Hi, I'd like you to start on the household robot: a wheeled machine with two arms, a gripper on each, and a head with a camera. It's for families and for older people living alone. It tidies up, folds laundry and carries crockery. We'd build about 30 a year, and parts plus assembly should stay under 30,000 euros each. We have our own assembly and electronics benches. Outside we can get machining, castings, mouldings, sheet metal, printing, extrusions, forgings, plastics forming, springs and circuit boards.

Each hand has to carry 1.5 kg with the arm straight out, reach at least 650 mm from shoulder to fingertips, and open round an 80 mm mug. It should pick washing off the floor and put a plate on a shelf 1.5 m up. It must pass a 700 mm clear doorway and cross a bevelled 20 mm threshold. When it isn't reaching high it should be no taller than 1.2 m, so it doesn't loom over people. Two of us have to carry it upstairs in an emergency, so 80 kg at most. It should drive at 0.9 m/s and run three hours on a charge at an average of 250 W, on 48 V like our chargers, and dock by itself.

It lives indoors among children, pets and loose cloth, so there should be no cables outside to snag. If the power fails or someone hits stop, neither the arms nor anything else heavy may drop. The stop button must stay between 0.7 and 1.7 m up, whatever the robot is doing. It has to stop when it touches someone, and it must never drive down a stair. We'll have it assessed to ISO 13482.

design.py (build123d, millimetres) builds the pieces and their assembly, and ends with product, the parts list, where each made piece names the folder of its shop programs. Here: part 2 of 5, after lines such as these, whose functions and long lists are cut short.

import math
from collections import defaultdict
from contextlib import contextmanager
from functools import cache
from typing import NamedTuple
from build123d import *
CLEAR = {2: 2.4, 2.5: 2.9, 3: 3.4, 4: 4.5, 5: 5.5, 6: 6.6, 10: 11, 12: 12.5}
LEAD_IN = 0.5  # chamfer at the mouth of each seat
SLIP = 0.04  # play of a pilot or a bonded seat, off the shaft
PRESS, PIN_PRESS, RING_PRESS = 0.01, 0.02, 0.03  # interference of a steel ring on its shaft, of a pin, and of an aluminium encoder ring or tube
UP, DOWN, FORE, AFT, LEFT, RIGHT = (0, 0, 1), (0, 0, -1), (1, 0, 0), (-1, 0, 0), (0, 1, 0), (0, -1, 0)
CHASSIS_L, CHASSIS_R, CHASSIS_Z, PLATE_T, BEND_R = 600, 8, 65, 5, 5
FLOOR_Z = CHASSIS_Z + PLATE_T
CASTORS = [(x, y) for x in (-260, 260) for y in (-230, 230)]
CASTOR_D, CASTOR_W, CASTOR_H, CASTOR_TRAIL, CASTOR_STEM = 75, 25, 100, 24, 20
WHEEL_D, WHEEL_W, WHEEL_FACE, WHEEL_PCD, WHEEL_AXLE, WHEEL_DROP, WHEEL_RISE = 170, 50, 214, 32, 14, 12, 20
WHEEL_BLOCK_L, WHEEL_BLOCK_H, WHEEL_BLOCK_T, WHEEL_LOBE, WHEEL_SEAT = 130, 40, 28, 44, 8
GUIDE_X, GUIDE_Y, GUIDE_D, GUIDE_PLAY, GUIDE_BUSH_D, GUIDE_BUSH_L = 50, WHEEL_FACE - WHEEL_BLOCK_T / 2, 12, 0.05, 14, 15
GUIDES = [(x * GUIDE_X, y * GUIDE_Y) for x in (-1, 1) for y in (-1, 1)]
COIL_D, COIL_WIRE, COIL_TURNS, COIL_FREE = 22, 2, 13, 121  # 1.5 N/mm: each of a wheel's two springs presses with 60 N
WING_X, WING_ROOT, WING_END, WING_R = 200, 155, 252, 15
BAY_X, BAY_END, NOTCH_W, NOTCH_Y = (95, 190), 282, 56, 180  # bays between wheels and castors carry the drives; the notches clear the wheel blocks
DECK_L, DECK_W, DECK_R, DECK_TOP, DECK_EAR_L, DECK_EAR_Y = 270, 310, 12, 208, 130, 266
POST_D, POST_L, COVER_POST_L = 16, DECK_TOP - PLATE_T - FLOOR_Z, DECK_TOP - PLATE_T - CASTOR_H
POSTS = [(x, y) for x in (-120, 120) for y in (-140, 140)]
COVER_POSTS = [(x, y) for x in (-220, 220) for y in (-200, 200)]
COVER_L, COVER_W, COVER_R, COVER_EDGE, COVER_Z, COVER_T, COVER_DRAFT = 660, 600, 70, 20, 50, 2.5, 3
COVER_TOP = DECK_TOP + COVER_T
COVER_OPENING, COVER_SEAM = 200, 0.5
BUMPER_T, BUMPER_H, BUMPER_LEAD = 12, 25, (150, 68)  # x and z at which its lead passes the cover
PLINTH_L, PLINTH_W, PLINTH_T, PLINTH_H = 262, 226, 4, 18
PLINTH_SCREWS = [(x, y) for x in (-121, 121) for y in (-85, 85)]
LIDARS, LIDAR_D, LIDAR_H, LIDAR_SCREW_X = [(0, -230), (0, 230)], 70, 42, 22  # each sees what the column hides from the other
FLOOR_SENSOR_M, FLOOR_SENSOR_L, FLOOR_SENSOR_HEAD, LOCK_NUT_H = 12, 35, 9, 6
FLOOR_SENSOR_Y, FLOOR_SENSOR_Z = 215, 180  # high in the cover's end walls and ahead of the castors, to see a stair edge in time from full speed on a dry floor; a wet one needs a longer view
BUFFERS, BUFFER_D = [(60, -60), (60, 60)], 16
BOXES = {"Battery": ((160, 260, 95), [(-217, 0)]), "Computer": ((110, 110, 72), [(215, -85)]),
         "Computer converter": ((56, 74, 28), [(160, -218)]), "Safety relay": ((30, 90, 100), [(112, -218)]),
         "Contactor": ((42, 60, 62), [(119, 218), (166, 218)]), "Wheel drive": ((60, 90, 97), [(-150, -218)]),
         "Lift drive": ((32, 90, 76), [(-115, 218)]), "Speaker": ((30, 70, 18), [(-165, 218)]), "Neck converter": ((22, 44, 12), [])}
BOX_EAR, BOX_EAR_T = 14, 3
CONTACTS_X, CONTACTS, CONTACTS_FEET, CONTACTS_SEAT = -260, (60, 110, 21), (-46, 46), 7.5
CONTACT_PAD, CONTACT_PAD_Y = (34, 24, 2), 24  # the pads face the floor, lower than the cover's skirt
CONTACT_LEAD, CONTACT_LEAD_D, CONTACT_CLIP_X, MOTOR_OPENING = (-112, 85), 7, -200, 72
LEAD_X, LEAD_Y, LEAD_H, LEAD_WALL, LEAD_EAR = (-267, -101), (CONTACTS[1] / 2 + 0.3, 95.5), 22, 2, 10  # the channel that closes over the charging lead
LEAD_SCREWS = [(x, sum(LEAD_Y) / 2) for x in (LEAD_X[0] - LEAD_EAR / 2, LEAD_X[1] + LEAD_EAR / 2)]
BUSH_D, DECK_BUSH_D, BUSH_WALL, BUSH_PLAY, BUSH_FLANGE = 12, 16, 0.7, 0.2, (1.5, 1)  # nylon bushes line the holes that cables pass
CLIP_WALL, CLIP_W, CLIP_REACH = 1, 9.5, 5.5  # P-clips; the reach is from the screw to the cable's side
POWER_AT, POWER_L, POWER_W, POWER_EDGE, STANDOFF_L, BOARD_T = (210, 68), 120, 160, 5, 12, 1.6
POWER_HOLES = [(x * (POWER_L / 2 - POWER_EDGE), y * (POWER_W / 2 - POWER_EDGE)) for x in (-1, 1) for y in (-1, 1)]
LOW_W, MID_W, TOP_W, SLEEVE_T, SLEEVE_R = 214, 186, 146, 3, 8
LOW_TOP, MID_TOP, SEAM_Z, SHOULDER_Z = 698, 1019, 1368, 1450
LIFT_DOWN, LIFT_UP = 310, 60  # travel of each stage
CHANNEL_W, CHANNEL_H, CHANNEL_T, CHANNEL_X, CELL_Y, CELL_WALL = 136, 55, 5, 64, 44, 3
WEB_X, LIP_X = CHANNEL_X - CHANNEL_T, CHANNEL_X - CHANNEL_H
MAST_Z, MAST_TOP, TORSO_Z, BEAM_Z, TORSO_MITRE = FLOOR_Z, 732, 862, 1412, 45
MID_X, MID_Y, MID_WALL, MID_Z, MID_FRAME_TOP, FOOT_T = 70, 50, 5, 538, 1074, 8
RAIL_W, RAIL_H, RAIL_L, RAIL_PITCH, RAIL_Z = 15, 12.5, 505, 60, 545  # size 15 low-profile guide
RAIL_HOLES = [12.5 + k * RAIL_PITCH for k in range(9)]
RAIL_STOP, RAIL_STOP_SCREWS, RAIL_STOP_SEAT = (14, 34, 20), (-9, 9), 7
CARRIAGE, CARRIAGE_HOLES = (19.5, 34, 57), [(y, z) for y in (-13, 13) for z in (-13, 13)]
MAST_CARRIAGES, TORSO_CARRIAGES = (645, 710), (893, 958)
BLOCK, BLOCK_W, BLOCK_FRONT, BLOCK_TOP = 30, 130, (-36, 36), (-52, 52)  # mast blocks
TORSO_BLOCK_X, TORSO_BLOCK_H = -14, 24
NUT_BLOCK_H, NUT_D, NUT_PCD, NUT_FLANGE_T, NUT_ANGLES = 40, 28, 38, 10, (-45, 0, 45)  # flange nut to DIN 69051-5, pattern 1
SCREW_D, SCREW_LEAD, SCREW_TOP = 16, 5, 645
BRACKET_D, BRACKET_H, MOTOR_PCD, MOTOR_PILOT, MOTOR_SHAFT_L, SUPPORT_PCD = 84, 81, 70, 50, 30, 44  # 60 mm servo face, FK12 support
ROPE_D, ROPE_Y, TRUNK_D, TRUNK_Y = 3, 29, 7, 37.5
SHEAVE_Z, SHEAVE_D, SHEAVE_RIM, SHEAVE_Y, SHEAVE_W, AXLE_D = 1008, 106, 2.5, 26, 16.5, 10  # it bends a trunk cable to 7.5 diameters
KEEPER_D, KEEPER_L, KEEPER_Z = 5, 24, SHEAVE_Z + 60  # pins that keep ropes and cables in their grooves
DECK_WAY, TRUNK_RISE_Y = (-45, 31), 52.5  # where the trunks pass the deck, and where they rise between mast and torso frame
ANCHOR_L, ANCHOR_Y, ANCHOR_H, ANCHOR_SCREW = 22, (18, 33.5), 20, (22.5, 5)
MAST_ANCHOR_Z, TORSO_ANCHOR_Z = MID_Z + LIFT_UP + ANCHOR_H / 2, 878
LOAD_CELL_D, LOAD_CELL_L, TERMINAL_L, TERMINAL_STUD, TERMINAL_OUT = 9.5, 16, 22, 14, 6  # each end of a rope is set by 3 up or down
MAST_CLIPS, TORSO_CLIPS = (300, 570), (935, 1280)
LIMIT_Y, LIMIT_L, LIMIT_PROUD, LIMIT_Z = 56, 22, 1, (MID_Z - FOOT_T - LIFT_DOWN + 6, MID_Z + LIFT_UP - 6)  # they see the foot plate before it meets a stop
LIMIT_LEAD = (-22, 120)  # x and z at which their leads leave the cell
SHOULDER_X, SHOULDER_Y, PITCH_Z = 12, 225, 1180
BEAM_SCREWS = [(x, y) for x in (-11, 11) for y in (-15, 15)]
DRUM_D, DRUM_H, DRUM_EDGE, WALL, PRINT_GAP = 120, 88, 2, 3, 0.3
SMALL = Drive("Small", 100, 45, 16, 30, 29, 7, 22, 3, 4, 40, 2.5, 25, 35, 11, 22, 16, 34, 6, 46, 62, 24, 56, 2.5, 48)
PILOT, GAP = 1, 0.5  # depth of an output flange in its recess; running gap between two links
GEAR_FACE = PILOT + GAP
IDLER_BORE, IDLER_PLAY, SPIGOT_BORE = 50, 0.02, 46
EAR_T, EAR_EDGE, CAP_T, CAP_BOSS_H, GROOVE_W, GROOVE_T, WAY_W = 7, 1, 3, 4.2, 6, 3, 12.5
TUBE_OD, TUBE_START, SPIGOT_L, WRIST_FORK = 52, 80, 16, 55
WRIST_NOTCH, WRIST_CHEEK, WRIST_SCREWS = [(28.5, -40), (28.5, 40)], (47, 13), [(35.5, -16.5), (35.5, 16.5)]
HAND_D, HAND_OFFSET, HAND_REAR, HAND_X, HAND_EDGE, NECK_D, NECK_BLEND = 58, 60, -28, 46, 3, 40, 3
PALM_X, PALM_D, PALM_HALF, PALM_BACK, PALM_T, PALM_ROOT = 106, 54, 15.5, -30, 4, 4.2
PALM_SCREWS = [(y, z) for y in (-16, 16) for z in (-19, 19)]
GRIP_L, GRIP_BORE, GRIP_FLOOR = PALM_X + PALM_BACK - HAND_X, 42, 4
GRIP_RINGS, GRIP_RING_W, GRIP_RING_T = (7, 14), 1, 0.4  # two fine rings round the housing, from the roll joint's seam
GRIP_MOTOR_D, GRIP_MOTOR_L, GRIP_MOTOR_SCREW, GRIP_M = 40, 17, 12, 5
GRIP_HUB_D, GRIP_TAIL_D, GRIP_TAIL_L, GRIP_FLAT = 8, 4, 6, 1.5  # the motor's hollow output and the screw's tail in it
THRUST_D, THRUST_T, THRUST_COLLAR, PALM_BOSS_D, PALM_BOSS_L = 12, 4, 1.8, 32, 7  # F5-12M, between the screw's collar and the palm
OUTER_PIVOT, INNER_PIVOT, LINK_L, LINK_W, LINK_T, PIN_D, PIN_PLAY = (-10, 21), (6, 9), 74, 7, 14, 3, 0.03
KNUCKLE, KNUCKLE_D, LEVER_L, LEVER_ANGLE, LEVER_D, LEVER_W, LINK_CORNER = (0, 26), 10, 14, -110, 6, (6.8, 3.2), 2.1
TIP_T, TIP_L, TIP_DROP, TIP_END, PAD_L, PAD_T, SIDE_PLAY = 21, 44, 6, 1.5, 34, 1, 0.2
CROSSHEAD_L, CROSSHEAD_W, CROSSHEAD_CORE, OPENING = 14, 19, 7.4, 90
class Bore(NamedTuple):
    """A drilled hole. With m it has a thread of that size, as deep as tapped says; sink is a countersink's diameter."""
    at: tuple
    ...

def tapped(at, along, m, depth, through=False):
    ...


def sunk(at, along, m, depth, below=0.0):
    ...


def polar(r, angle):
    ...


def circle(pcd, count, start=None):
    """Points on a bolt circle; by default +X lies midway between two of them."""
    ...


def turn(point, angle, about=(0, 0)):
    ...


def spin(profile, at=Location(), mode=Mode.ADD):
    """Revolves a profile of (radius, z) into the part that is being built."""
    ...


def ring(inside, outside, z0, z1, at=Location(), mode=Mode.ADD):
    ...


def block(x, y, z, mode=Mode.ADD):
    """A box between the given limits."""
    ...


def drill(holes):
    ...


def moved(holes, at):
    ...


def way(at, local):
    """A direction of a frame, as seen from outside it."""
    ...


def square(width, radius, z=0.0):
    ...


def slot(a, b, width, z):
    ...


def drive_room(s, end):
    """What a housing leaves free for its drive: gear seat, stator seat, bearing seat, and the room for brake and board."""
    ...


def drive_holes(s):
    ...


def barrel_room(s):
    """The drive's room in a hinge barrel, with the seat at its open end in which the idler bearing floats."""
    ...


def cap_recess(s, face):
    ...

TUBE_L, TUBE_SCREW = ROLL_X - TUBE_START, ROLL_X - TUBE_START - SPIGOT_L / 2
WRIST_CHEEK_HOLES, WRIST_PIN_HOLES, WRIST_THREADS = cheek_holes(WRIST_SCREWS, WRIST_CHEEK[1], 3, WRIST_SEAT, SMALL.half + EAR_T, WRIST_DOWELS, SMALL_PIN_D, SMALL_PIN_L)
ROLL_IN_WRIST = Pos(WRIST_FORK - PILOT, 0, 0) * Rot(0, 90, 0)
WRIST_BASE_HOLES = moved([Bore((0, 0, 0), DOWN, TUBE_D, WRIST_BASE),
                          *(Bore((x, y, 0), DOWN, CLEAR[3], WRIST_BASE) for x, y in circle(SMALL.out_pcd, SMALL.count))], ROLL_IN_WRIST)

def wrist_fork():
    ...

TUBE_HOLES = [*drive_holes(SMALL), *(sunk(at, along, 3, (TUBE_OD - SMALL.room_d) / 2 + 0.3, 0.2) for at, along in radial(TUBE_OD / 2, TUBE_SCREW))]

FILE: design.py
def make_forearm_tube():  # the forearm is parted here, with a seam and four sunk screws, so that a lathe can bore it
    r, bore = TUBE_OD / 2, SMALL.room_d / 2
    with BuildPart() as part:
        spin([(0, GEAR_FACE), (r - 0.4, GEAR_FACE), (r, GEAR_FACE + 0.4), (r, TUBE_L), (0, TUBE_L)])
        spin([*drive_room(SMALL, TUBE_L - LEAD_IN)[:-1], (bore + LEAD_IN, TUBE_L), (0, TUBE_L)], mode=Mode.SUBTRACT)
        drill(TUBE_HOLES)
    return part.part


def make_wrist_fork():
    pilot = SMALL.flange_d / 2
    with BuildPart() as part:
        add(wrist_fork())
        block((-50, WRIST_CHEEK[0]), (-50, 50), (WRIST_CHEEK[1], 50), Mode.SUBTRACT)
        with BuildSketch(Plane.XY.offset(-WRIST_CHEEK[1])):  # room for the heads of the four screws
            with Locations((WRIST_CHEEK[0], 0)):
                Rectangle(30, 22, align=(Align.MAX, Align.CENTER))
            with Locations((WRIST_CHEEK[0] - 4.25, 0)):
                SlotCenterToCenter(22, 8.5, rotation=90)
        extrude(amount=2 * WRIST_CHEEK[1], mode=Mode.SUBTRACT)
        spin([(0, 0), (pilot, 0), (pilot, PILOT - 0.3), (pilot + 0.3, PILOT), (0, PILOT)], ROLL_IN_WRIST, Mode.SUBTRACT)
        drill([*WRIST_THREADS, *WRIST_BASE_HOLES])
    return part.part


def make_wrist_cheek():
    with BuildPart() as part:
        add(wrist_fork())
        block((-50, WRIST_CHEEK[0] - 0.1), (-50, 50), (WRIST_CHEEK[1], 50), Mode.INTERSECT)
        drill([*WRIST_CHEEK_HOLES, *WRIST_PIN_HOLES])
    return part.part


PITCH_IN_WRIST = Rot(0, 0, -90) * Pos(0, 0, SMALL.output)
HAND_IN_WRIST = Pos(HAND_X, -HAND_OFFSET, 0) * Rot(0, -90, 0) * Rot(0, 0, 90)
NECK_WAY = Bore((0, -20, 15), tuple(Vector(-8, -20, -9).normalized()), 7, 25)  # from the pitch drive to the roll drive
WRIST_HOLES = [*moved(drive_holes(SMALL), PITCH_IN_WRIST), *moved(drive_holes(SMALL), HAND_IN_WRIST), NECK_WAY]


def make_wrist_housing():
    """The wrist barrel and, on a short blended neck, the hand housing."""
    length = HAND_X - HAND_REAR
    with BuildPart() as part:
        Cylinder(SMALL.barrel_d / 2, 2 * (SMALL.half - GAP), rotation=(0, 0, 90))
        ring(0, HAND_D, GEAR_FACE, length, HAND_IN_WRIST * Rot(0, 0, 180))
        ring(0, NECK_D, 0, HAND_OFFSET, Rot(90, 0, 0) * Rot(0, 0, -90))
        fillet([e for e in part.edges() if e.geom_type not in (GeomType.LINE, GeomType.CIRCLE)], NECK_BLEND)
        fillet(part.edges().filter_by(GeomType.CIRCLE).filter_by(lambda e: abs(e.arc_center.X - HAND_REAR) < 0.01), HAND_EDGE)
        spin(barrel_room(SMALL), PITCH_IN_WRIST, Mode.SUBTRACT)
        spin(drive_room(SMALL, length), HAND_IN_WRIST, Mode.SUBTRACT)
        spin(cap_recess(SMALL, length), HAND_IN_WRIST, Mode.SUBTRACT)
        drill(WRIST_HOLES)
    return part.part


# ================================================================ Gripper

GRIP_HOLES = [*(sunk((x, y, -GRIP_FLOOR), UP, 3, GRIP_FLOOR) for x, y in circle(SMALL.out_pcd, SMALL.count)),
              *(tapped((y, z, -GRIP_L), UP, 3, 7) for y, z in PALM_SCREWS)]


def make_gripper_housing():
    r, pilot = HAND_D / 2, SMALL.flange_d / 2
    with BuildPart() as part:
        spin([(5, 0), (pilot, 0), (pilot, PILOT - 0.3), (pilot + 0.3, PILOT), (r - 0.4, PILOT), (r, PILOT - 0.4), (r, 0.4 - GRIP_L), (r - 0.4, -GRIP_L),
              (GRIP_BORE / 2 + LEAD_IN, -GRIP_L), (GRIP_BORE / 2, LEAD_IN - GRIP_L), (GRIP_BORE / 2, -GRIP_FLOOR), (5, -GRIP_FLOOR)])
        for z in GRIP_RINGS:
            ring(HAND_D - 2 * GRIP_RING_T, HAND_D + 1, -z - GRIP_RING_W / 2, -z + GRIP_RING_W / 2, mode=Mode.SUBTRACT)
        drill(GRIP_HOLES)
    return part.part


def lever_x(angle):
    """Where the crosshead stands when the links are at this angle."""
    return OUTER_PIVOT[0] + polar(LEVER_L, LEVER_ANGLE + angle)[0]


def finger_angle(opening):
    return math.degrees(math.asin((opening / 2 + TIP_DROP + PAD_T - INNER_PIVOT[1]) / LINK_L))


STOP_PIN_X = lever_x(finger_angle(OPENING)) + CROSSHEAD_L / 2 + PIN_D / 2
PALM_PINS = [(x, side * y) for x, y in (OUTER_PIVOT, INNER_PIVOT) for side in (1, -1)] + [(STOP_PIN_X, 0)]
PALM_FACE, PALM_PIN_L = PALM_BACK + PALM_T, 24
PALM_HOLES = [*(Bore((x, y, PALM_HALF - CAP_T), DOWN, PIN_D - PIN_PRESS, 2 * (PALM_HALF - CAP_T), reamed=True) for x, y in PALM_PINS),
              *(Bore((PALM_FACE, y, z), AFT, CLEAR[3], PALM_T) for y, z in PALM_SCREWS),
              *(sunk((PALM_FACE, side * GRIP_MOTOR_SCREW, 0), AFT, 3, PALM_T + PALM_BOSS_L) for side in (-1, 1)),
              Bore((PALM_FACE, 0, 0), AFT, GRIP_M + 1, PALM_T + PILOT)]
THRUST_SEAT = Bore((PALM_BACK - PALM_BOSS_L, 0, 0), FORE, THRUST_D + IDLER_PLAY, PALM_BOSS_L - PILOT)


def make_palm():
    pilot = (GRIP_BORE - SLIP) / 2
    with BuildPart() as part:
        with BuildSketch() as cheeks:
            Circle(PALM_D / 2)
            with Locations((PALM_FACE, 0)):
                Rectangle(3, 48, align=(Align.MAX, Align.CENTER))
            fillet(cheeks.vertices().filter_by(lambda v: abs(v.X - PALM_FACE) < 0.01 and abs(v.Y) < 20), PALM_ROOT)
        extrude(amount=PALM_HALF, both=True)
        block((PALM_BACK, PALM_D), (-PALM_D, PALM_D), (-LINK_T / 2 - SIDE_PLAY, LINK_T / 2 + SIDE_PLAY), Mode.SUBTRACT)
        spin([(0, -PALM_BOSS_L), (PALM_BOSS_D / 2, -PALM_BOSS_L), (PALM_BOSS_D / 2, -PILOT), (pilot - 0.3, -PILOT), (pilot, 0.3 - PILOT), (pilot, 0),
              (HAND_D / 2, 0), (HAND_D / 2, PALM_T), (0, PALM_T)], Pos(PALM_BACK, 0, 0) * Rot(0, 90, 0))
        for side in (Location(), Rot(180, 0, 0)):
            spin(cap_recess(SMALL, PALM_HALF), side, Mode.SUBTRACT)
        drill([*PALM_HOLES, THRUST_SEAT])
    return part.part


def pivots(points, d):
    return [Bore((x, y, LINK_T / 2), DOWN, d, LINK_T, reamed=True) for x, y in points]


LINK_HOLES = pivots([(0, 0), (LINK_L, 0)], PIN_D + PIN_PLAY)
KNUCKLE_HOLE = Bore((*KNUCKLE, LINK_T / 2), DOWN, 2.5, LINK_T)


def make_outer_link():
    """A bell crank: the lever's round end runs in the crosshead, the long arm rises to a knuckle and falls to the fingertip."""
    lever, (root, neck) = polar(LEVER_L, LEVER_ANGLE), LEVER_W
    with BuildPart() as part:
        with BuildSketch(mode=Mode.PRIVATE) as outline:
            add([slot((0, 0), KNUCKLE, LINK_W, 0), slot(KNUCKLE, (LINK_L, 0), LINK_W, 0)])
            Polygon((0, -root / 2), (LEVER_L, -neck / 2), (LEVER_L, neck / 2), (0, root / 2), align=None, rotation=LEVER_ANGLE)
            for at, d in ((KNUCKLE, KNUCKLE_D), (lever, LEVER_D)):
                with Locations(at):
                    Circle(d / 2)
        grown = offset(outline.sketch, LINK_CORNER, mode=Mode.PRIVATE)
        extrude(offset(grown, -LINK_CORNER, mode=Mode.PRIVATE), LINK_T / 2, both=True)
        drill([*LINK_HOLES, KNUCKLE_HOLE])
    return part.part


def make_inner_link():
    with BuildPart() as part:
        extrude(slot((0, 0), (LINK_L, 0), LINK_W, 0), LINK_T / 2, both=True)
        drill(LINK_HOLES)
    return part.part


TIP_PIVOT = (OUTER_PIVOT[0] - INNER_PIVOT[0], OUTER_PIVOT[1] - INNER_PIVOT[1])
TIP_HOLES = [Bore((x, y, TIP_T / 2), DOWN, PIN_D - PIN_PRESS, TIP_T, reamed=True) for x, y in ((0, 0), TIP_PIVOT)]


def make_fingertip():
    """The origin is the inner link's pin."""
    x, y = TIP_PIVOT
    with BuildPart() as part:
        with BuildSketch() as outline:
            Polygon((-4, -TIP_DROP), (TIP_L, -TIP_DROP), (TIP_L, TIP_END - TIP_DROP), (16, 3 - TIP_DROP), (9, 6), (x + 2, y + 5), (x - 7, y + 1), align=None)
            fillet(outline.vertices().filter_by(lambda v: v.X < TIP_L), 3.5)
        extrude(amount=TIP_T / 2, both=True)
        block((x - 10, 5), (-TIP_DROP - 1, y + 10), (-LINK_T / 2 - SIDE_PLAY, LINK_T / 2 + SIDE_PLAY), Mode.SUBTRACT)
        drill(TIP_HOLES)
    return part.part


def make_finger_pad():
    with BuildPart() as part:
        with BuildSketch():
            RectangleRounded(PAD_L, TIP_T - 1, 2)
        extrude(amount=PAD_T)
    return part.part


CROSSHEAD_HOLE = tapped((CROSSHEAD_L / 2, 0, 0), AFT, GRIP_M, CROSSHEAD_L, True)


def make_crosshead():
    with BuildPart() as part:
        Box(CROSSHEAD_L, CROSSHEAD_W, LINK_T)
        with BuildSketch():
            with Locations((0, CROSSHEAD_CORE / 2 + 5), (0, -CROSSHEAD_CORE / 2 - 5)):
                RectangleRounded(LEVER_D + 0.08, 10, 2.1)
        extrude(amount=LINK_T, both=True, mode=Mode.SUBTRACT)
        drill([CROSSHEAD_HOLE])
    return part.part


GRIP_MOTOR_THREADS = [tapped((side * GRIP_MOTOR_SCREW, 0, 0), DOWN, 3, 5) for side in (-1, 1)]
GRIP_SCREW_L = round(STOP_PIN_X - PIN_D / 2 - 0.5 - PALM_BACK + PALM_BOSS_L)
THRUST_Z = PALM_BOSS_L - PILOT - THRUST_T  # from the motor's face to the collar's
GRIP_THREAD_Z = PALM_BOSS_L + PALM_T


def make_grip_motor():
    with BuildPart() as part:
        ring(0, GRIP_MOTOR_D, -GRIP_MOTOR_L, 0)
        ring(0, GRIP_HUB_D + 0.06, -GRIP_TAIL_L - 2, 0, mode=Mode.SUBTRACT)
        drill(GRIP_MOTOR_THREADS)
    return part.part


def make_grip_hub():
    with BuildPart() as part:
        ring(0, GRIP_HUB_D, -GRIP_TAIL_L - 1.95, 0)
        with BuildSketch() as bore:
            Circle(GRIP_TAIL_D / 2)
            with Locations((GRIP_FLAT + 0.03, 0)):
                Rectangle(2, GRIP_TAIL_D, align=(Align.MIN, Align.CENTER), mode=Mode.SUBTRACT)
        extrude(amount=-GRIP_TAIL_L - 0.5, mode=Mode.SUBTRACT)
    return part.part


def make_grip_screw():  # its collar takes the grip's pull to the thrust bearing, and the motor only turns it
    r, tail, collar, back = GRIP_M / 2, (GRIP_TAIL_D - SLIP) / 2, THRUST_D / 2 - 0.5, THRUST_Z - THRUST_COLLAR
    with BuildPart() as part:
        spin([(0, -GRIP_TAIL_L), (tail - 0.3, -GRIP_TAIL_L), (tail, 0.3 - GRIP_TAIL_L), (tail, back), (collar, back), (collar, THRUST_Z), (r, THRUST_Z),
              (r, GRIP_SCREW_L - LEAD_IN), (r - LEAD_IN, GRIP_SCREW_L), (0, GRIP_SCREW_L)])
        block((GRIP_FLAT, r), (-r, r), (-GRIP_TAIL_L, 0), Mode.SUBTRACT)
    return part.part


def thrust_race(fixed):
    """One washer of the thrust bearing; the fixed one carries the balls."""
    with BuildPart() as part:
        if fixed:
            ring(GRIP_M + 0.2, THRUST_D, 1.2, THRUST_T)
        else:
            ring(GRIP_M + 0.01, THRUST_D - 0.2, 0, 1.15)
    return part.part


# ================================================================ Base

def box_ears(name):
    length, width, _ = BOXES[name][0]
    return [(x, side * (width + BOX_EAR) / 2) for x in ((-length / 4, length / 4) if length > 100 else (0,)) for side in (-1, 1)]


BOX_SCREWS = [(x + dx, y + dy) for name, (_, spots) in BOXES.items() for x, y in spots for dx, dy in box_ears(name)]
MAST_BLOCK_X = -CHANNEL_X - BLOCK / 2
MAST_BLOCK_SCREWS = [(MAST_BLOCK_X, y) for y in BLOCK_TOP]
CONTACT_CLIP = (CONTACT_CLIP_X, CONTACT_LEAD[1] - CLIP_REACH - CONTACT_LEAD_D / 2)
CHASSIS_THREADS = [tapped((x, y, FLOOR_Z), DOWN, m, PLATE_T, True) for m, points in (
    (3, [CONTACT_CLIP, *LEAD_SCREWS]), (4, [*BOX_SCREWS, *((CONTACTS_X, y) for y in CONTACTS_FEET)])) for x, y in points]
CHASSIS_HOLES = [*((p, CLEAR[6]) for p in MAST_BLOCK_SCREWS), *((p, CLEAR[5]) for p in POSTS + GUIDES), (CONTACT_LEAD, BUSH_D)]
WING_HOLES = [*((p, CLEAR[10]) for p in CASTORS), *((p, CLEAR[5]) for p in COVER_POSTS)]
STANDOFF_HOLES = [Bore((POWER_AT[0] + x, POWER_AT[1] + y, FLOOR_Z), DOWN, 4.2, PLATE_T) for x, y in POWER_HOLES]


def make_chassis():
    """One plate, with four wings that are stepped up over the castors."""
    web = WING_ROOT + BEND_R
    with BuildPart() as part:
        with BuildSketch(Plane.YZ.offset(WING_X)) as crank:
            Polygon((WING_ROOT, CHASSIS_Z), (web + PLATE_T, CHASSIS_Z), (web + PLATE_T, CASTOR_H), (WING_END, CASTOR_H),
                    (WING_END, CASTOR_H + PLATE_T), (web, CASTOR_H + PLATE_T), (web, FLOOR_Z), (WING_ROOT, FLOOR_Z), align=None)
            for radius, corners in ((BEND_R, ((web, FLOOR_Z), (web + PLATE_T, CASTOR_H))), (BEND_R + PLATE_T, ((web + PLATE_T, CHASSIS_Z), (web, CASTOR_H + PLATE_T)))):
                fillet([crank.vertices().sort_by_distance((y, z, 0))[0] for y, z in corners], radius)
        extrude(amount=CHASSIS_L / 2 - WING_X)
        fillet(part.edges().filter_by(Axis.Z).group_by(Axis.Y)[-1], WING_R)
        mirror(about=Plane.YZ)
        mirror(about=Plane.XZ)
        with BuildSketch(Plane.XY.offset(CHASSIS_Z)):
            Rectangle(CHASSIS_L, 2 * WING_ROOT)
            RectangleRounded(2 * BAY_X[1], 2 * BAY_END, CHASSIS_R)
            with GridLocations(WING_X + BAY_X[1], 2 * WING_ROOT, 2, 2):  # reliefs beside the wings
                Rectangle(WING_X - BAY_X[1], 2 * PLATE_T, mode=Mode.SUBTRACT)
            with Locations((0, BAY_END), (0, -BAY_END)):
                RectangleRounded(2 * BAY_X[0], 2 * (BAY_END - WHEEL_FACE), CHASSIS_R, mode=Mode.SUBTRACT)
                RectangleRounded(NOTCH_W, 2 * (BAY_END - NOTCH_Y), 4, mode=Mode.SUBTRACT)
            RectangleRounded(MOTOR_OPENING, MOTOR_OPENING, 6, mode=Mode.SUBTRACT)
            for at, d in CHASSIS_HOLES:
                with Locations(at):
                    Circle(d / 2, mode=Mode.SUBTRACT)
        extrude(amount=PLATE_T)
        drill([*STANDOFF_HOLES, *CHASSIS_THREADS, *(Bore((x, y, CASTOR_H), UP, d, PLATE_T) for (x, y), d in WING_HOLES)])
    return part.part


def post_holes(length):
    return [tapped((0, 0, 0), UP, 5, 14), tapped((0, 0, length), DOWN, 5, 14)]


def post(length):
    r = POST_D / 2
    with BuildPart() as part:
        spin([(0, 0), (r - LEAD_IN, 0), (r, LEAD_IN), (r, length - LEAD_IN), (r - LEAD_IN, length), (0, length)])
        drill(post_holes(length))
    return part.part


def make_deck_post(): return post(POST_L)
def make_cover_post(): return post(COVER_POST_L)


GUIDE_L = WHEEL_DROP + WHEEL_BLOCK_H + WHEEL_RISE
COIL_L = POST_L - WHEEL_DROP - WHEEL_BLOCK_H


def make_guide_post():
    """A wheel block slides on its thin part, between the chassis and the shoulder; the thick part guides the spring."""
    r, guide = POST_D / 2, (GUIDE_D - GUIDE_PLAY) / 2
    with BuildPart() as part:
        spin([(0, 0), (guide - LEAD_IN, 0), (guide, LEAD_IN), (guide, GUIDE_L), (r, GUIDE_L), (r, POST_L - LEAD_IN), (r - LEAD_IN, POST_L), (0, POST_L)])
        drill(post_holes(POST_L))
    return part.part


WHEEL_BLOCK_Y = FLOOR_Z + WHEEL_DROP - WHEEL_D / 2  # its underside, from the axle
WHEEL_BLOCK_HOLES = [*(Bore((x, y, -WHEEL_BLOCK_T), UP, 9.5, WHEEL_BLOCK_T - WHEEL_SEAT, flat=True) for x, y in circle(WHEEL_PCD, 4)),
                     *(Bore((x, y, -WHEEL_SEAT), UP, CLEAR[5], WHEEL_SEAT) for x, y in circle(WHEEL_PCD, 4)),
                     Bore((0, 0, -WHEEL_BLOCK_T), UP, WHEEL_AXLE, WHEEL_BLOCK_T, reamed=True),
                     *(Bore((x, WHEEL_BLOCK_Y, GUIDE_Y - WHEEL_FACE), LEFT, GUIDE_BUSH_D, WHEEL_BLOCK_H, reamed=True) for x in (-GUIDE_X, GUIDE_X))]


def make_wheel_block():
    """Z is the wheel's axle and points outward; Y is up."""
    with BuildPart() as part:
        with BuildSketch() as outline:
            with Locations((0, WHEEL_BLOCK_Y)):
                Rectangle(WHEEL_BLOCK_L, WHEEL_BLOCK_H, align=(Align.CENTER, Align.MIN))
            Rectangle(WHEEL_LOBE, WHEEL_LOBE)
            fillet(outline.vertices().filter_by(lambda v: abs(v.X) < GUIDE_X), 4.5)
        extrude(amount=-WHEEL_BLOCK_T)
        drill(WHEEL_BLOCK_HOLES)
    return part.part


def make_guide_bush():
    with BuildPart() as part:
        ring(GUIDE_D, GUIDE_BUSH_D + PIN_PRESS, 0, GUIDE_BUSH_L)
    return part.part


def make_wheel_spring():
    with BuildPart() as part:
        ring(COIL_D - 2 * COIL_WIRE, COIL_D, 0, COIL_L)
    return part.part


LIDAR_SCREWS = [(x + dx, y) for x, y in LIDARS for dx in (-LIDAR_SCREW_X, LIDAR_SCREW_X)]
DECK_HOLES = [*((p, CLEAR[6]) for p in MAST_BLOCK_SCREWS), *((p, CLEAR[5]) for p in circle(MOTOR_PCD, 4)), ((0, 0), 56),
              *((p, CLEAR[4]) for p in LIDAR_SCREWS), *((p, BUSH_D) for p in LIDARS)]
DECK_WAYS = [((DECK_WAY[0], side * DECK_WAY[1]), DECK_BUSH_D) for side in (-1, 1)]
DECK_DRILLED = [*(tapped((x, y, DECK_TOP), DOWN, m, PLATE_T, True) for m, points in ((4, PLINTH_SCREWS), (5, BUFFERS)) for x, y in points),
                *(sunk((x, y, DECK_TOP), DOWN, 5, PLATE_T) for x, y in POSTS + GUIDES)]


def channel_outline(gap):
    """The mast's section with a gap round it, for the plates that it passes through."""
    with BuildSketch() as outline:
        with Locations((-CHANNEL_X - gap, 0)):
            RectangleRounded(CHANNEL_H + 2 * gap, CHANNEL_W + 2 * gap, gap, align=(Align.MIN, Align.CENTER))
        with Locations((gap - WEB_X, 0)):
            Rectangle(CHANNEL_W, 2 * (CELL_Y - gap), align=(Align.MIN, Align.CENTER), mode=Mode.SUBTRACT)
    return outline.sketch


def make_deck():
    with BuildPart() as part:
        with BuildSketch(Plane.XY.offset(DECK_TOP - PLATE_T)):
            RectangleRounded(DECK_L, DECK_W, DECK_R)
            RectangleRounded(DECK_EAR_L, 2 * DECK_EAR_Y, DECK_R)
            add(channel_outline(1), mode=Mode.SUBTRACT)
            for at, d in (*DECK_HOLES, *DECK_WAYS):
                with Locations(at):
                    Circle(d / 2, mode=Mode.SUBTRACT)
        extrude(amount=PLATE_T)
        drill(DECK_DRILLED)
    return part.part


FLOOR_SENSOR_X = COVER_L / 2 - (FLOOR_SENSOR_Z - COVER_Z) * math.tan(math.radians(COVER_DRAFT))
SENSOR_SEATS = [Pos(FLOOR_SENSOR_X, side * FLOOR_SENSOR_Y, FLOOR_SENSOR_Z) * Rot(0, -90 - COVER_DRAFT, 0) * Rot(0, 0, 180) for side in (-1, 1)]  # Z inward, X down
COVER_HOLES = [*(Bore((x, y, COVER_TOP), DOWN, d, COVER_T) for d, points in ((5, PLINTH_SCREWS), (6, COVER_POSTS)) for x, y in points if x > 0),
               *(Bore(tuple(seat.position), way(seat, UP), CLEAR[FLOOR_SENSOR_M], COVER_T) for seat in SENSOR_SEATS),
               Bore((BUMPER_LEAD[0], -COVER_W / 2, BUMPER_LEAD[1]), LEFT, 6, 2 * COVER_T)]


def cover_body(inset, z0=COVER_Z):
    """The outside of both base covers, or with an inset their inside."""
    grow = (COVER_Z - z0) * math.tan(math.radians(COVER_DRAFT)) - inset
    with BuildPart() as part:
        with BuildSketch(Plane.XY.offset(z0)):
            RectangleRounded(COVER_L + 2 * grow, COVER_W + 2 * grow, COVER_R + grow)
        extrude(amount=COVER_TOP - inset - z0, taper=COVER_DRAFT)
        fillet(part.edges().group_by(Axis.Z)[-1], COVER_EDGE - inset)
    return part.part


def make_base_cover():
    """One of two like halves, which slide out from under the plinth. They are closed over the battery, the boards and the drives."""
    with BuildPart() as part:
        add(cover_body(0))
        add(cover_body(COVER_T, COVER_Z - 1), mode=Mode.SUBTRACT)
        split(bisect_by=Plane.YZ.offset(COVER_SEAM / 2))
        with BuildSketch(Plane.XY.offset(DECK_TOP - 1)):
            RectangleRounded(COVER_OPENING, COVER_OPENING, SLEEVE_R)
            with Locations(LIDARS):
                Circle(LIDAR_D / 2 + 1)
        extrude(amount=COVER_T + 1, mode=Mode.SUBTRACT)
        drill(COVER_HOLES)
    return part.part


def make_safety_edge():
    with BuildPart() as part:
        with BuildSketch(Plane.XY.offset(COVER_Z)):
            RectangleRounded(COVER_L + 2 * BUMPER_T, COVER_W + 2 * BUMPER_T, COVER_R + BUMPER_T)
        extrude(amount=BUMPER_H)
        fillet(part.edges().filter_by(Axis.Z, reverse=True), BUMPER_T - 4)
        add(cover_body(0, COVER_Z - 1), mode=Mode.SUBTRACT)
        split(bisect_by=Plane.YZ.offset(2))
    return part.part


def make_plinth():
    inside = LOW_W - 2 * SLEEVE_T - PRINT_GAP
    with BuildPart() as part:
        with BuildSketch():
            RectangleRounded(PLINTH_L, PLINTH_W, 14)
        extrude(amount=PLINTH_T)
        extrude(square(inside, SLEEVE_R - SLEEVE_T), PLINTH_H)
        extrude(square(inside - 2 * WALL, 3), PLINTH_H, mode=Mode.SUBTRACT)
        drill([Bore((x, y, 0), UP, 4.8, PLINTH_T) for x, y in PLINTH_SCREWS])
    return part.part


WHEEL_THREADS = [tapped((x, y, 0), UP, 5, 9) for x, y in circle(WHEEL_PCD, 4)]


def make_wheel_stator():
    axle = (WHEEL_AXLE - SLIP) / 2
    with BuildPart() as part:
        spin([(4, -WHEEL_BLOCK_T), (axle, -WHEEL_BLOCK_T), (axle, 0), (24, 0), (24, 12), (58, 12), (58, 44), (4, 44)])
        drill(WHEEL_THREADS)
    return part.part


def make_wheel():
    with BuildPart() as part:
        with BuildSketch(Plane.XZ) as half:
            Polygon((24.05, 5), (WHEEL_D / 2, 5), (WHEEL_D / 2, 5 + WHEEL_W), (0, 5 + WHEEL_W), (0, 44.1), (58.5, 44.1), (58.5, 11.9), (24.05, 11.9), align=None)
            fillet(half.vertices().group_by(Axis.X)[-1], 12)
        revolve(axis=Axis.Z)
    return part.part


def make_castor_stem():
    with BuildPart() as part:
        spin([(0, -6), (20, -6), (20, -3), (12, -3), (12, 0), (5, 0), (5, CASTOR_STEM), (0, CASTOR_STEM)])
    return part.part


def make_castor_fork():
    z, side = CASTOR_D / 2 - CASTOR_H, CASTOR_W / 2 + 3
    with BuildPart() as part:
        with BuildSketch(Plane.XZ):
            Polygon((16, -10), (-CASTOR_TRAIL + 7, z - 7), (-CASTOR_TRAIL - 9, z - 7), (-CASTOR_TRAIL - 9, z + 6), (-16, -10), align=None)
        extrude(amount=side, both=True)
        block((-50, 50), (-CASTOR_W / 2 - 0.1, CASTOR_W / 2 + 0.1), (-CASTOR_H, -10), Mode.SUBTRACT)
        spin([(0, -10), (22.5, -10), (22.5, -1.5), (12.05, -1.5), (12.05, -2.95), (20.05, -2.95), (20.05, -6.05), (0, -6.05)])
        ring(0, 7.94, -side, side, Pos(-CASTOR_TRAIL, 0, z) * Rot(90, 0, 0))
    return part.part


def make_castor_wheel():
    with BuildPart() as part:
        ring(8, CASTOR_D, -CASTOR_W / 2, CASTOR_W / 2)
        fillet(part.edges().filter_by(GeomType.CIRCLE).group_by(SortBy.RADIUS)[-1], 7)
    return part.part

def make_box(name):
    length, width, height = BOXES[name][0]
    with BuildPart() as part:
        with BuildSketch():
            RectangleRounded(length, width, 4)
        extrude(amount=height)
        chamfer(part.edges().group_by(Axis.Z)[-1], 2)
        with BuildSketch():
            with Locations([(x, 0) for x, y in box_ears(name) if y > 0]):
                RectangleRounded(BOX_EAR, width + 2 * BOX_EAR, 3)
        extrude(amount=BOX_EAR_T)
        drill([Bore((x, y, 0), UP, CLEAR[4], BOX_EAR_T) for x, y in box_ears(name)])
    return part.part


def make_charge_contacts():
    """The dock's sprung contacts pass under the cover's skirt and ride down the ramp on to the two pads."""
    length, width, height = CONTACTS
    with BuildPart() as part:
        with BuildSketch(Plane.XZ):
            Polygon((length / 2, 0), (-length / 2, 0), (-length / 2, 10 - height), (20 - length / 2, -height), (length / 2, -height), align=None)
        extrude(amount=width / 2, both=True)
        with Locations([(10, y, -height) for y in (-CONTACT_PAD_Y, CONTACT_PAD_Y)]):
            Box(*CONTACT_PAD, align=(Align.CENTER, Align.CENTER, Align.MAX))
        chamfer(part.edges().group_by(Axis.Z)[0], 1.5)
        drill([b for y in CONTACTS_FEET for b in (Bore((0, y, -height), UP, 8, height - CONTACTS_SEAT), Bore((0, y, 0), DOWN, CLEAR[4], height))])
    return part.part


def make_lead_channel():
    """Open at the top, and at the side where the lead leaves the contact block."""
    (x0, x1), (y0, y1), middle = LEAD_X, LEAD_Y, sum(LEAD_Y) / 2
    with BuildPart() as part:
        block(LEAD_X, LEAD_Y, (-LEAD_H, 0))
        block((x0 - LEAD_EAR, x1 + LEAD_EAR), (middle - LEAD_EAR / 2, middle + LEAD_EAR / 2), (-LEAD_WALL, 0))
        block((x0 + LEAD_WALL, x1 - LEAD_WALL), (y0 + LEAD_WALL, y1 - LEAD_WALL), (LEAD_WALL - LEAD_H, 0), Mode.SUBTRACT)
        block((CONTACTS_X - 5, CONTACTS_X + 5), (y0, y0 + LEAD_WALL), (-12, 0), Mode.SUBTRACT)
        drill([Bore((x, y, 0), DOWN, CLEAR[3], LEAD_WALL) for x, y in LEAD_SCREWS])
    return part.part


def make_floor_sensor():
    """Its slanted window looks along X and out past its tip, for stair edges and for what lies on the floor. Its lead plugs in."""
    with BuildPart() as part:
        ring(0, FLOOR_SENSOR_M, 0, FLOOR_SENSOR_L)
        split(bisect_by=Plane((-2, 0, 0), z_dir=(-1, 0, 1)))
    return part.part


LIDAR_THREADS = [tapped((x, 0, 0), UP, 4, 8) for x in (-LIDAR_SCREW_X, LIDAR_SCREW_X)]


def make_lidar():
    r = LIDAR_D / 2
    with BuildPart() as part:
        spin([(0, 0), (r, 0), (r, 20), (r - 3, 22), (r - 5, LIDAR_H - 3), (r - 8, LIDAR_H), (0, LIDAR_H)])
        drill(LIDAR_THREADS)
    return part.part


def make_panel_switch(knob_d, knob_h):
    with BuildPart() as part:
        spin([(0, -30), (10.5, -30), (10.5, -14), (11, -14), (11, 0), (14.5, 0), (14.5, 6), (9, 6), (9, knob_h - 10),
              (knob_d / 2, knob_h - 9), (knob_d / 2, knob_h - 3), (knob_d / 2 - 5, knob_h), (0, knob_h)])
    return part.part


def make_power_board():
    with BuildPart() as part:
        with BuildSketch():
            Rectangle(POWER_L, POWER_W)
            with Locations(POWER_HOLES):
                Circle(1.6, mode=Mode.SUBTRACT)
        extrude(amount=BOARD_T)
    return part.part


BUFFER_H = MID_Z - FOOT_T - LIFT_DOWN - DECK_TOP


def make_bush(d, length):
    with BuildPart() as part:
        ring(d - 2 * BUSH_WALL, d - BUSH_PLAY, 0, length)
        ring(d - 2 * BUSH_WALL, d + 2 * BUSH_FLANGE[0], -BUSH_FLANGE[1], 0)
    return part.part


def make_cable_clip(d):
    """The origin is under its screw; the cable runs along Y."""
    x, z = CLIP_REACH + d / 2, CLIP_WALL + d / 2
    with BuildPart() as part:
        with BuildSketch(Plane.XZ):
            Polygon((-CLIP_W / 2, 0), (x, 0), (x, 2 * CLIP_WALL), (-CLIP_W / 2, 2 * CLIP_WALL), align=None)
            with Locations((x, z)):
                Circle(z)
                Circle(d / 2 + 0.02, mode=Mode.SUBTRACT)
        extrude(amount=CLIP_W / 2, both=True)
        drill([Bore((0, 0, 0), UP, CLEAR[3], 2 * CLIP_WALL)])
    return part.part


def make_buffer():
    with BuildPart() as part:
        spin([(0, -PLATE_T - 1), (2.5, -PLATE_T - 1), (2.5, 0), (BUFFER_D / 2, 0), (BUFFER_D / 2 - 1, BUFFER_H), (0, BUFFER_H)])
    return part.part


# ================================================================ Lift

MAST_BLOCK_Z = (MAST_Z + BLOCK / 2, DECK_TOP - PLATE_T - BLOCK / 2)
CLIP_SPAN = CLIP_REACH + TRUNK_D / 2  # from a clip's screw to the middle of its cable
ANCHOR_SCREWS = [(side * ANCHOR_SCREW[0], dz * ANCHOR_SCREW[1]) for side in (-1, 1) for dz in (-1, 1)]
MAST_HOLES = [*(tapped((-CHANNEL_X, side * (TRUNK_Y - CLIP_SPAN), z), FORE, 3, CHANNEL_T, True) for side in (-1, 1) for z in MAST_CLIPS),
              *(Bore((-CHANNEL_X, y, z), FORE, CLEAR[6], CHANNEL_T) for y in BLOCK_FRONT for z in MAST_BLOCK_Z),
              *(sunk((-CHANNEL_X, y, z + dz), FORE, 4, CHANNEL_T) for z in MAST_CARRIAGES for y, dz in CARRIAGE_HOLES),
              *(sunk((-CHANNEL_X, y, MAST_ANCHOR_Z + dz), FORE, 4, CHANNEL_T) for y, dz in ANCHOR_SCREWS),
              *(tapped((-CHANNEL_X, LIMIT_Y, z), FORE, 8, CHANNEL_T, True) for z in LIMIT_Z),
              Bore((LIMIT_LEAD[0], CHANNEL_W / 2, LIMIT_LEAD[1]), RIGHT, BUSH_D, CELL_WALL)]
TORSO_BLOCK_SCREWS, TORSO_BLOCK_SIDES, TORSO_BLOCK_Z = (-30, 0, 30), [(x, side) for x in (20, 44) for side in (-1, 1)], BEAM_Z - TORSO_BLOCK_H / 2
TORSO_HOLES = [*(tapped((LIP_X, side * (TRUNK_RISE_Y + CLIP_SPAN), z), FORE, 3, CELL_WALL, True) for side in (-1, 1) for z in TORSO_CLIPS),
               *(sunk((CHANNEL_X, y, z + dz), AFT, 4, CHANNEL_T) for z in TORSO_CARRIAGES for y, dz in CARRIAGE_HOLES),
               *(sunk((CHANNEL_X, y, TORSO_ANCHOR_Z + dz), AFT, 4, CHANNEL_T) for y, dz in ANCHOR_SCREWS),
               *(sunk((CHANNEL_X, y, TORSO_BLOCK_Z), AFT, 4, CHANNEL_T) for y in TORSO_BLOCK_SCREWS),
               *(Bore((x, side * y, TORSO_BLOCK_Z), (0, -side, 0), d, CELL_WALL)  # the screw's head passes the cell's outer wall
                 for x, side in TORSO_BLOCK_SIDES for y, d in ((CHANNEL_W / 2, 8), (CELL_Y + CELL_WALL, CLEAR[4])))]


def channel_section(side):
    half = [(side * CHANNEL_X, CHANNEL_W / 2), (side * LIP_X, CHANNEL_W / 2), (side * LIP_X, CELL_Y), (side * WEB_X, CELL_Y)]
    return [*half, *((x, -y) for x, y in reversed(half))][::side]


def channel_cells(side):
    x, y = (LIP_X + CELL_WALL, WEB_X), (CELL_Y + CELL_WALL, CHANNEL_W / 2 - CELL_WALL)
    return [[(side * x[i], flank * y[j]) for i, j in ((0, 0), (1, 0), (1, 1), (0, 1))][::side * flank] for flank in (-1, 1)]


def channel(side, z0, z1):
    with BuildSketch(Plane.XY.offset(z0)) as profile:
        Polygon(*channel_section(side), align=None)
        for cell in channel_cells(side):
            Polygon(*cell, align=None, mode=Mode.SUBTRACT)
    extrude(profile.sketch, z1 - z0)


def make_mast():
    with BuildPart() as part:
        channel(-1, MAST_Z, MAST_TOP)
        drill(MAST_HOLES)
    return part.part


def make_torso_frame():
    """Its lower end is mitred, so that the trunks' loops hang free under the cells."""
    with BuildPart() as part:
        channel(1, TORSO_Z, BEAM_Z)
        split(bisect_by=Plane((CHANNEL_X, 0, TORSO_Z), z_dir=(math.tan(math.radians(TORSO_MITRE)), 0, 1)))
        drill(TORSO_HOLES)
    return part.part


MAST_BLOCK_HOLES = [*(tapped((BLOCK / 2, y, 0), AFT, 6, 15) for y in BLOCK_FRONT), *(tapped((0, y, -BLOCK / 2), UP, 6, 15) for y in BLOCK_TOP)]


def make_mast_block():
    with BuildPart() as part:
        Box(BLOCK, BLOCK_W, BLOCK)
        drill(MAST_BLOCK_HOLES)
    return part.part


TORSO_BLOCK_Y = CELL_Y - 0.1
TORSO_BLOCK_HOLES = [*(tapped((WEB_X, y, -TORSO_BLOCK_H / 2), AFT, 4, 8.5) for y in TORSO_BLOCK_SCREWS),
                     *(tapped((x, side * TORSO_BLOCK_Y, -TORSO_BLOCK_H / 2), (0, -side, 0), 4, 8.5) for x, side in TORSO_BLOCK_SIDES),
                     *(tapped((TORSO_BLOCK_X, y, -TORSO_BLOCK_H / 2), FORE, 4, 8.5) for _, y in box_ears("Neck converter")),
                     *(tapped((SHOULDER_X + x, y, 0), DOWN, 6, 14) for x, y in BEAM_SCREWS)]


def make_torso_block():
    with BuildPart() as part:
        block((TORSO_BLOCK_X, WEB_X), (-TORSO_BLOCK_Y, TORSO_BLOCK_Y), (-TORSO_BLOCK_H, 0))
        drill(TORSO_BLOCK_HOLES)
    return part.part


RAIL_STOP_Z = RAIL_Z + RAIL_L + RAIL_STOP[2] / 2
RAIL_STOP_HOLES = [b for y in RAIL_STOP_SCREWS for b in (Bore((0, y, RAIL_STOP[0]), DOWN, 9.5, RAIL_STOP[0] - RAIL_STOP_SEAT, flat=True),
                                                         Bore((0, y, RAIL_STOP_SEAT), DOWN, CLEAR[5], RAIL_STOP_SEAT))]


def make_rail_stop():
    """It keeps the torso's carriages on their rail if the ropes go slack."""
    with BuildPart() as part:
        Box(*reversed(RAIL_STOP), align=(Align.CENTER, Align.CENTER, Align.MIN))
        drill(RAIL_STOP_HOLES)
    return part.part


NUT_BLOCK_SCREWS = [(x, side, MID_Z + 28) for x in (-22, 22) for side in (-1, 1)]
MID_HOLES = [*(tapped((side * MID_X / 2, 0, RAIL_Z + z), (-side, 0, 0), 4, MID_WALL, True) for side in (-1, 1) for z in RAIL_HOLES),
             *(Bore((x, side * MID_Y / 2, z), (0, -side, 0), CLEAR[5], MID_WALL) for x, side, z in NUT_BLOCK_SCREWS),
             *(tapped((MID_X / 2, y, RAIL_STOP_Z), AFT, 5, MID_WALL, True) for y in RAIL_STOP_SCREWS),
             Bore((0, MID_Y / 2, SHEAVE_Z), RIGHT, AXLE_D + PIN_PLAY, MID_Y, reamed=True),
             *(Bore((0, side * MID_Y / 2, KEEPER_Z), (0, -side, 0), KEEPER_D - PIN_PRESS, MID_WALL, reamed=True) for side in (-1, 1))]


def make_middle_frame():
    with BuildPart() as part:
        with BuildSketch(Plane.XY.offset(MID_Z)):
            Rectangle(MID_X, MID_Y)
            Rectangle(MID_X - 2 * MID_WALL, MID_Y - 2 * MID_WALL, mode=Mode.SUBTRACT)
        extrude(amount=MID_FRAME_TOP - MID_Z)
        drill(MID_HOLES)
    return part.part


NUT_SCREWS = [turn((side * NUT_PCD / 2, 0), a) for side in (-1, 1) for a in NUT_ANGLES]
NUT_BLOCK = (MID_X - 2 * MID_WALL - 0.4, MID_Y - 2 * MID_WALL - 0.4)
NUT_BLOCK_HOLES = [*(tapped((x, y, 0), UP, 5, 12) for x, y in NUT_SCREWS),
                   *(tapped((x, side * NUT_BLOCK[1] / 2, z - MID_Z), (0, -side, 0), 5, 10) for x, side, z in NUT_BLOCK_SCREWS),
                   *(Bore((side * NUT_BLOCK[0] / 2, 0, RAIL_Z + RAIL_HOLES[0] - MID_Z), (-side, 0, 0), 5, 2) for side in (-1, 1))]  # room for the rails' screws


def make_nut_block():
    with BuildPart() as part:
        with BuildSketch():
            RectangleRounded(*NUT_BLOCK, 2)
            Circle(NUT_D / 2, mode=Mode.SUBTRACT)
        extrude(amount=NUT_BLOCK_H)
        drill(NUT_BLOCK_HOLES)
    return part.part


FOOT_W = MID_W - 2 * SLEEVE_T - 0.4
FOOT_SCREWS = [(side, y) for side in (-1, 1) for y in (-70, 70)]
FOOT_HOLES = [*(Bore((x, y, FOOT_T), DOWN, CLEAR[5], FOOT_T) for x, y in NUT_SCREWS),
              *(tapped((side * FOOT_W / 2, y, FOOT_T / 2), (-side, 0, 0), 3, 8) for side, y in FOOT_SCREWS)]
FOOT_WINDOW = 19  # from the mast's web, for the trunk cables and their clips


def make_foot_plate():
    with BuildPart() as part:
        with BuildSketch():
            RectangleRounded(FOOT_W, FOOT_W, SLEEVE_R - SLEEVE_T)
            add(channel_outline(2), mode=Mode.SUBTRACT)
            Circle(NUT_D / 2 + 0.5, mode=Mode.SUBTRACT)
            with Locations((-WEB_X, 0)):
                Rectangle(FOOT_WINDOW, 2 * CELL_Y, align=(Align.MIN, Align.CENTER), mode=Mode.SUBTRACT)
        extrude(amount=FOOT_T)
        drill(FOOT_HOLES)
    return part.part


BRACKET_TOP = DECK_TOP - PLATE_T
SUPPORT_D, SUPPORT_T, SUPPORT_PILOT, SUPPORT_L = 54, 10, 36, 27
BRACKET_WAIST, COUPLING_D, COUPLING_L = 44, 30, 26
COUPLING_Z = BRACKET_TOP - BRACKET_H + MOTOR_SHAFT_L + 1 - COUPLING_L / 2
COUPLING_SCREWS = [(10.5, COUPLING_L / 4), (8.5, 3 * COUPLING_L / 4)]
COUPLING_THREADS = [tapped((-0.75, y, z), AFT, 3, 12, True) for y, z in COUPLING_SCREWS]
BRACKET_HOLES = [*(tapped((x, y, z), along, 5, 12) for z, along in ((0, DOWN), (-BRACKET_H, UP)) for x, y in circle(MOTOR_PCD, 4)),
                 *(tapped((x, y, -SUPPORT_T), DOWN, 4, 9) for x, y in circle(SUPPORT_PCD, 4, 0)),
                 Bore((BRACKET_D / 2, 0, COUPLING_Z + COUPLING_SCREWS[1][1] - BRACKET_TOP), AFT, 24, BRACKET_D / 2 - 16)]  # for the coupling's key


def make_screw_bracket():
    r, seat, pilot, waist = BRACKET_D / 2, SUPPORT_D / 2 + 0.5, SUPPORT_PILOT / 2, BRACKET_WAIST / 2
    with BuildPart() as part:
        spin([(seat, 0), (r - LEAD_IN, 0), (r, -LEAD_IN), (r, LEAD_IN - BRACKET_H), (r - LEAD_IN, -BRACKET_H), (MOTOR_PILOT / 2 + LEAD_IN, -BRACKET_H),
              (MOTOR_PILOT / 2, LEAD_IN - BRACKET_H), (MOTOR_PILOT / 2, 5 - BRACKET_H), (waist, 5 - BRACKET_H), (waist, -SUPPORT_L), (pilot, -SUPPORT_L),
              (pilot, -SUPPORT_T - LEAD_IN), (pilot + LEAD_IN, -SUPPORT_T), (seat, -SUPPORT_T)])
        drill(BRACKET_HOLES)
    return part.part


def make_screw_support():
    with BuildPart() as part:
        spin([(9.05, 0), (SUPPORT_D / 2, 0), (SUPPORT_D / 2, -SUPPORT_T), ((SUPPORT_PILOT - SLIP) / 2, -SUPPORT_T), ((SUPPORT_PILOT - SLIP) / 2, -SUPPORT_L),
              (9.05, -SUPPORT_L), (9.05, -22), (12.05, -22), (12.05, -4), (9.05, -4)])
        drill([b for x, y in circle(SUPPORT_PCD, 4, 0) for b in (Bore((x, y, 0), DOWN, 8, 4.5), Bore((x, y, 0), DOWN, CLEAR[4], SUPPORT_T))])
    return part.part


def make_support_sleeve():
    with BuildPart() as part:
        spin([(6, 0), (9, 0), (9, -4.05), (12, -4.05), (12, -21.95), (9, -21.95), (9, -SUPPORT_L - 0.5), (6, -SUPPORT_L - 0.5)])
    return part.part


def make_ball_screw():
    end = COUPLING_Z + COUPLING_L / 2 + 1 - BRACKET_TOP
    with BuildPart() as part:
        spin([(0, end), (5, end), (5, -SUPPORT_L - 8), (6, -SUPPORT_L - 8), (6, 0), (SCREW_D / 2, 0), (SCREW_D / 2, SCREW_TOP - BRACKET_TOP), (0, SCREW_TOP - BRACKET_TOP)])
    return part.part


def make_ball_nut():
    with BuildPart() as part:
        ring(SCREW_D + 0.05, NUT_D - SLIP, 0, 32)
        ring(SCREW_D + 0.05, 48, -NUT_FLANGE_T, 0)
        block((-30, 30), (-20, 20), (-NUT_FLANGE_T, 32), Mode.INTERSECT)
        drill([Bore((x, y, 0), DOWN, CLEAR[5], NUT_FLANGE_T) for x, y in NUT_SCREWS])
    return part.part


def make_coupling():
    with BuildPart() as part:
        spin([(7, 0), (COUPLING_D / 2, 0), (COUPLING_D / 2, COUPLING_L), (5, COUPLING_L), (5, COUPLING_L / 2), (7, COUPLING_L / 2)])
        block((-0.75, 0.75), (0, COUPLING_D), (0, COUPLING_L), Mode.SUBTRACT)
        drill([*COUPLING_THREADS, *(b for y, z in COUPLING_SCREWS for b in (Bore((4, y, z), FORE, 6, 12), Bore((4, y, z), AFT, CLEAR[3], 4)))])
    return part.part


def make_lift_motor():
    with BuildPart() as part:
        with BuildSketch():
            RectangleRounded(60, 60, 4)
        extrude(amount=-90)
        with BuildSketch(Plane.XY.offset(-7)):
            with Locations(circle(MOTOR_PCD + 6, 4)):
                RectangleRounded(15, 15, 4)
        extrude(amount=-90, mode=Mode.SUBTRACT)
        ring(0, MOTOR_PILOT - SLIP, 0, 3)
        ring(0, 14.06, -75, 3, mode=Mode.SUBTRACT)
        ring(0, 30.1, -65.05, -19.95, mode=Mode.SUBTRACT)
        drill([Bore((x, y, 0), DOWN, CLEAR[5], 7) for x, y in circle(MOTOR_PCD, 4)])
    return part.part


def make_lift_rotor():
    with BuildPart() as part:
        ring(0, 14, -74, MOTOR_SHAFT_L)
        ring(0, 30, -65, -20)
    return part.part


def make_rail():
    """X points away from the face that the rail is screwed to."""
    with BuildPart() as part:
        block((0, RAIL_H), (-RAIL_W / 2, RAIL_W / 2), (0, RAIL_L))
        for side in (-1, 1):
            block((5.5, 8.5), sorted((side * 6, side * 8)), (0, RAIL_L), Mode.SUBTRACT)
        drill([b for z in RAIL_HOLES for b in (Bore((RAIL_H, 0, z), AFT, 7.5, 5.5), Bore((RAIL_H, 0, z), AFT, CLEAR[4], RAIL_H))])
    return part.part


CARRIAGE_TOP = WEB_X - MID_X / 2
CARRIAGE_THREADS = [tapped((CARRIAGE_TOP, y, z), AFT, 4, 6) for y, z in CARRIAGE_HOLES]


def make_carriage():
    height, width, length = CARRIAGE
    with BuildPart() as part:
        block((CARRIAGE_TOP - height, CARRIAGE_TOP), (-width / 2, width / 2), (-length / 2, length / 2))
        block((0, RAIL_H + 0.3), (-RAIL_W / 2 - 0.03, RAIL_W / 2 + 0.03), (-length, length), Mode.SUBTRACT)
        for side in (-1, 1):
            block((5.53, 8.47), sorted((side * 6.03, side * 8)), (-length / 2, length / 2))
        drill(CARRIAGE_THREADS)
    return part.part


AXLE_END, CLIP_GROOVE, CLIP_T = SHEAVE_Y + SHEAVE_W + 3, 8, 1


def make_sheave_axle():
    r, z = AXLE_D / 2, SHEAVE_Y + SHEAVE_W + 0.2
    half = [(r, z), (CLIP_GROOVE / 2, z), (CLIP_GROOVE / 2, z + CLIP_T + 0.1), (r, z + CLIP_T + 0.1), (r, AXLE_END - LEAD_IN), (r - LEAD_IN, AXLE_END), (0, AXLE_END)]
    with BuildPart() as part:
        spin([*((x, -y) for x, y in reversed(half)), *half])
    return part.part


SHEAVE_GROOVES = [(ROPE_Y, ROPE_D + 0.4), (TRUNK_Y, TRUNK_D + 0.4)]


def make_sheave():
    """One groove for the lift rope and one for the trunk cable."""
    r, bore = SHEAVE_D / 2, AXLE_D / 2 + 0.075
    with BuildPart() as part:
        with BuildSketch(Plane.XZ):
            Polygon((bore, MID_Y / 2 + 0.2), (9, MID_Y / 2 + 0.2), (9, SHEAVE_Y), (r + SHEAVE_RIM, SHEAVE_Y), (r + SHEAVE_RIM, SHEAVE_Y + SHEAVE_W), (bore, SHEAVE_Y + SHEAVE_W), align=None)
            for y, width in SHEAVE_GROOVES:
                with Locations((r + 2.5, y)):
                    SlotCenterToCenter(5, width, mode=Mode.SUBTRACT)
        revolve(axis=Axis.Z)
    return part.part


ROPE_X = WEB_X - SHEAVE_D / 2  # from the web
ANCHOR_HOLES = [tapped((ROPE_X, ROPE_Y, ANCHOR_H / 2), DOWN, 5, ANCHOR_H, True), *(tapped((0, y, z), FORE, 4, 8.5) for y, z in ANCHOR_SCREWS if y > 0)]


def make_rope_anchor():
    """X points away from the web that it is screwed to. Those on the mast are also the lift's upper stop."""
    with BuildPart() as part:
        block((0, ANCHOR_L), ANCHOR_Y, (-ANCHOR_H / 2, ANCHOR_H / 2))
        drill(ANCHOR_HOLES)
    return part.part


LOAD_CELL_THREAD = tapped((0, 0, LOAD_CELL_L), DOWN, 5, 12, True)


def make_load_cell():
    with BuildPart() as part:
        spin([(0, -10), (2.5, -10), (2.5, 0), (LOAD_CELL_D / 2, 0), (LOAD_CELL_D / 2, LOAD_CELL_L), (0, LOAD_CELL_L)])
        drill([LOAD_CELL_THREAD])
    return part.part


def make_rope_terminal():
    with BuildPart() as part:
        spin([(0, -TERMINAL_STUD), (2.5, -TERMINAL_STUD), (2.5, 0), (3.5, 0), (3.5, 8), (2.8, 9), (2.8, TERMINAL_L), (0, TERMINAL_L)])
    return part.part


def make_limit_switch():
    with BuildPart() as part:
        spin([(0, -LIMIT_L), (2.5, -LIMIT_L), (4, 4 - LIMIT_L), (4, 0), (0, 0)])
    return part.part


# ================================================================ Sleeves and shoulders

SLEEVES = {"low": (LOW_W, COVER_TOP + PLINTH_T, LOW_TOP), "middle": (MID_W, MID_Z - FOOT_T - 4, MID_TOP), "top": (TOP_W, TORSO_Z, SEAM_Z)}
MID_SLEEVE_HOLES = [sunk((side * MID_W / 2, y, MID_Z - FOOT_T / 2), (-side, 0, 0), 3, SLEEVE_T) for side, y in FOOT_SCREWS]
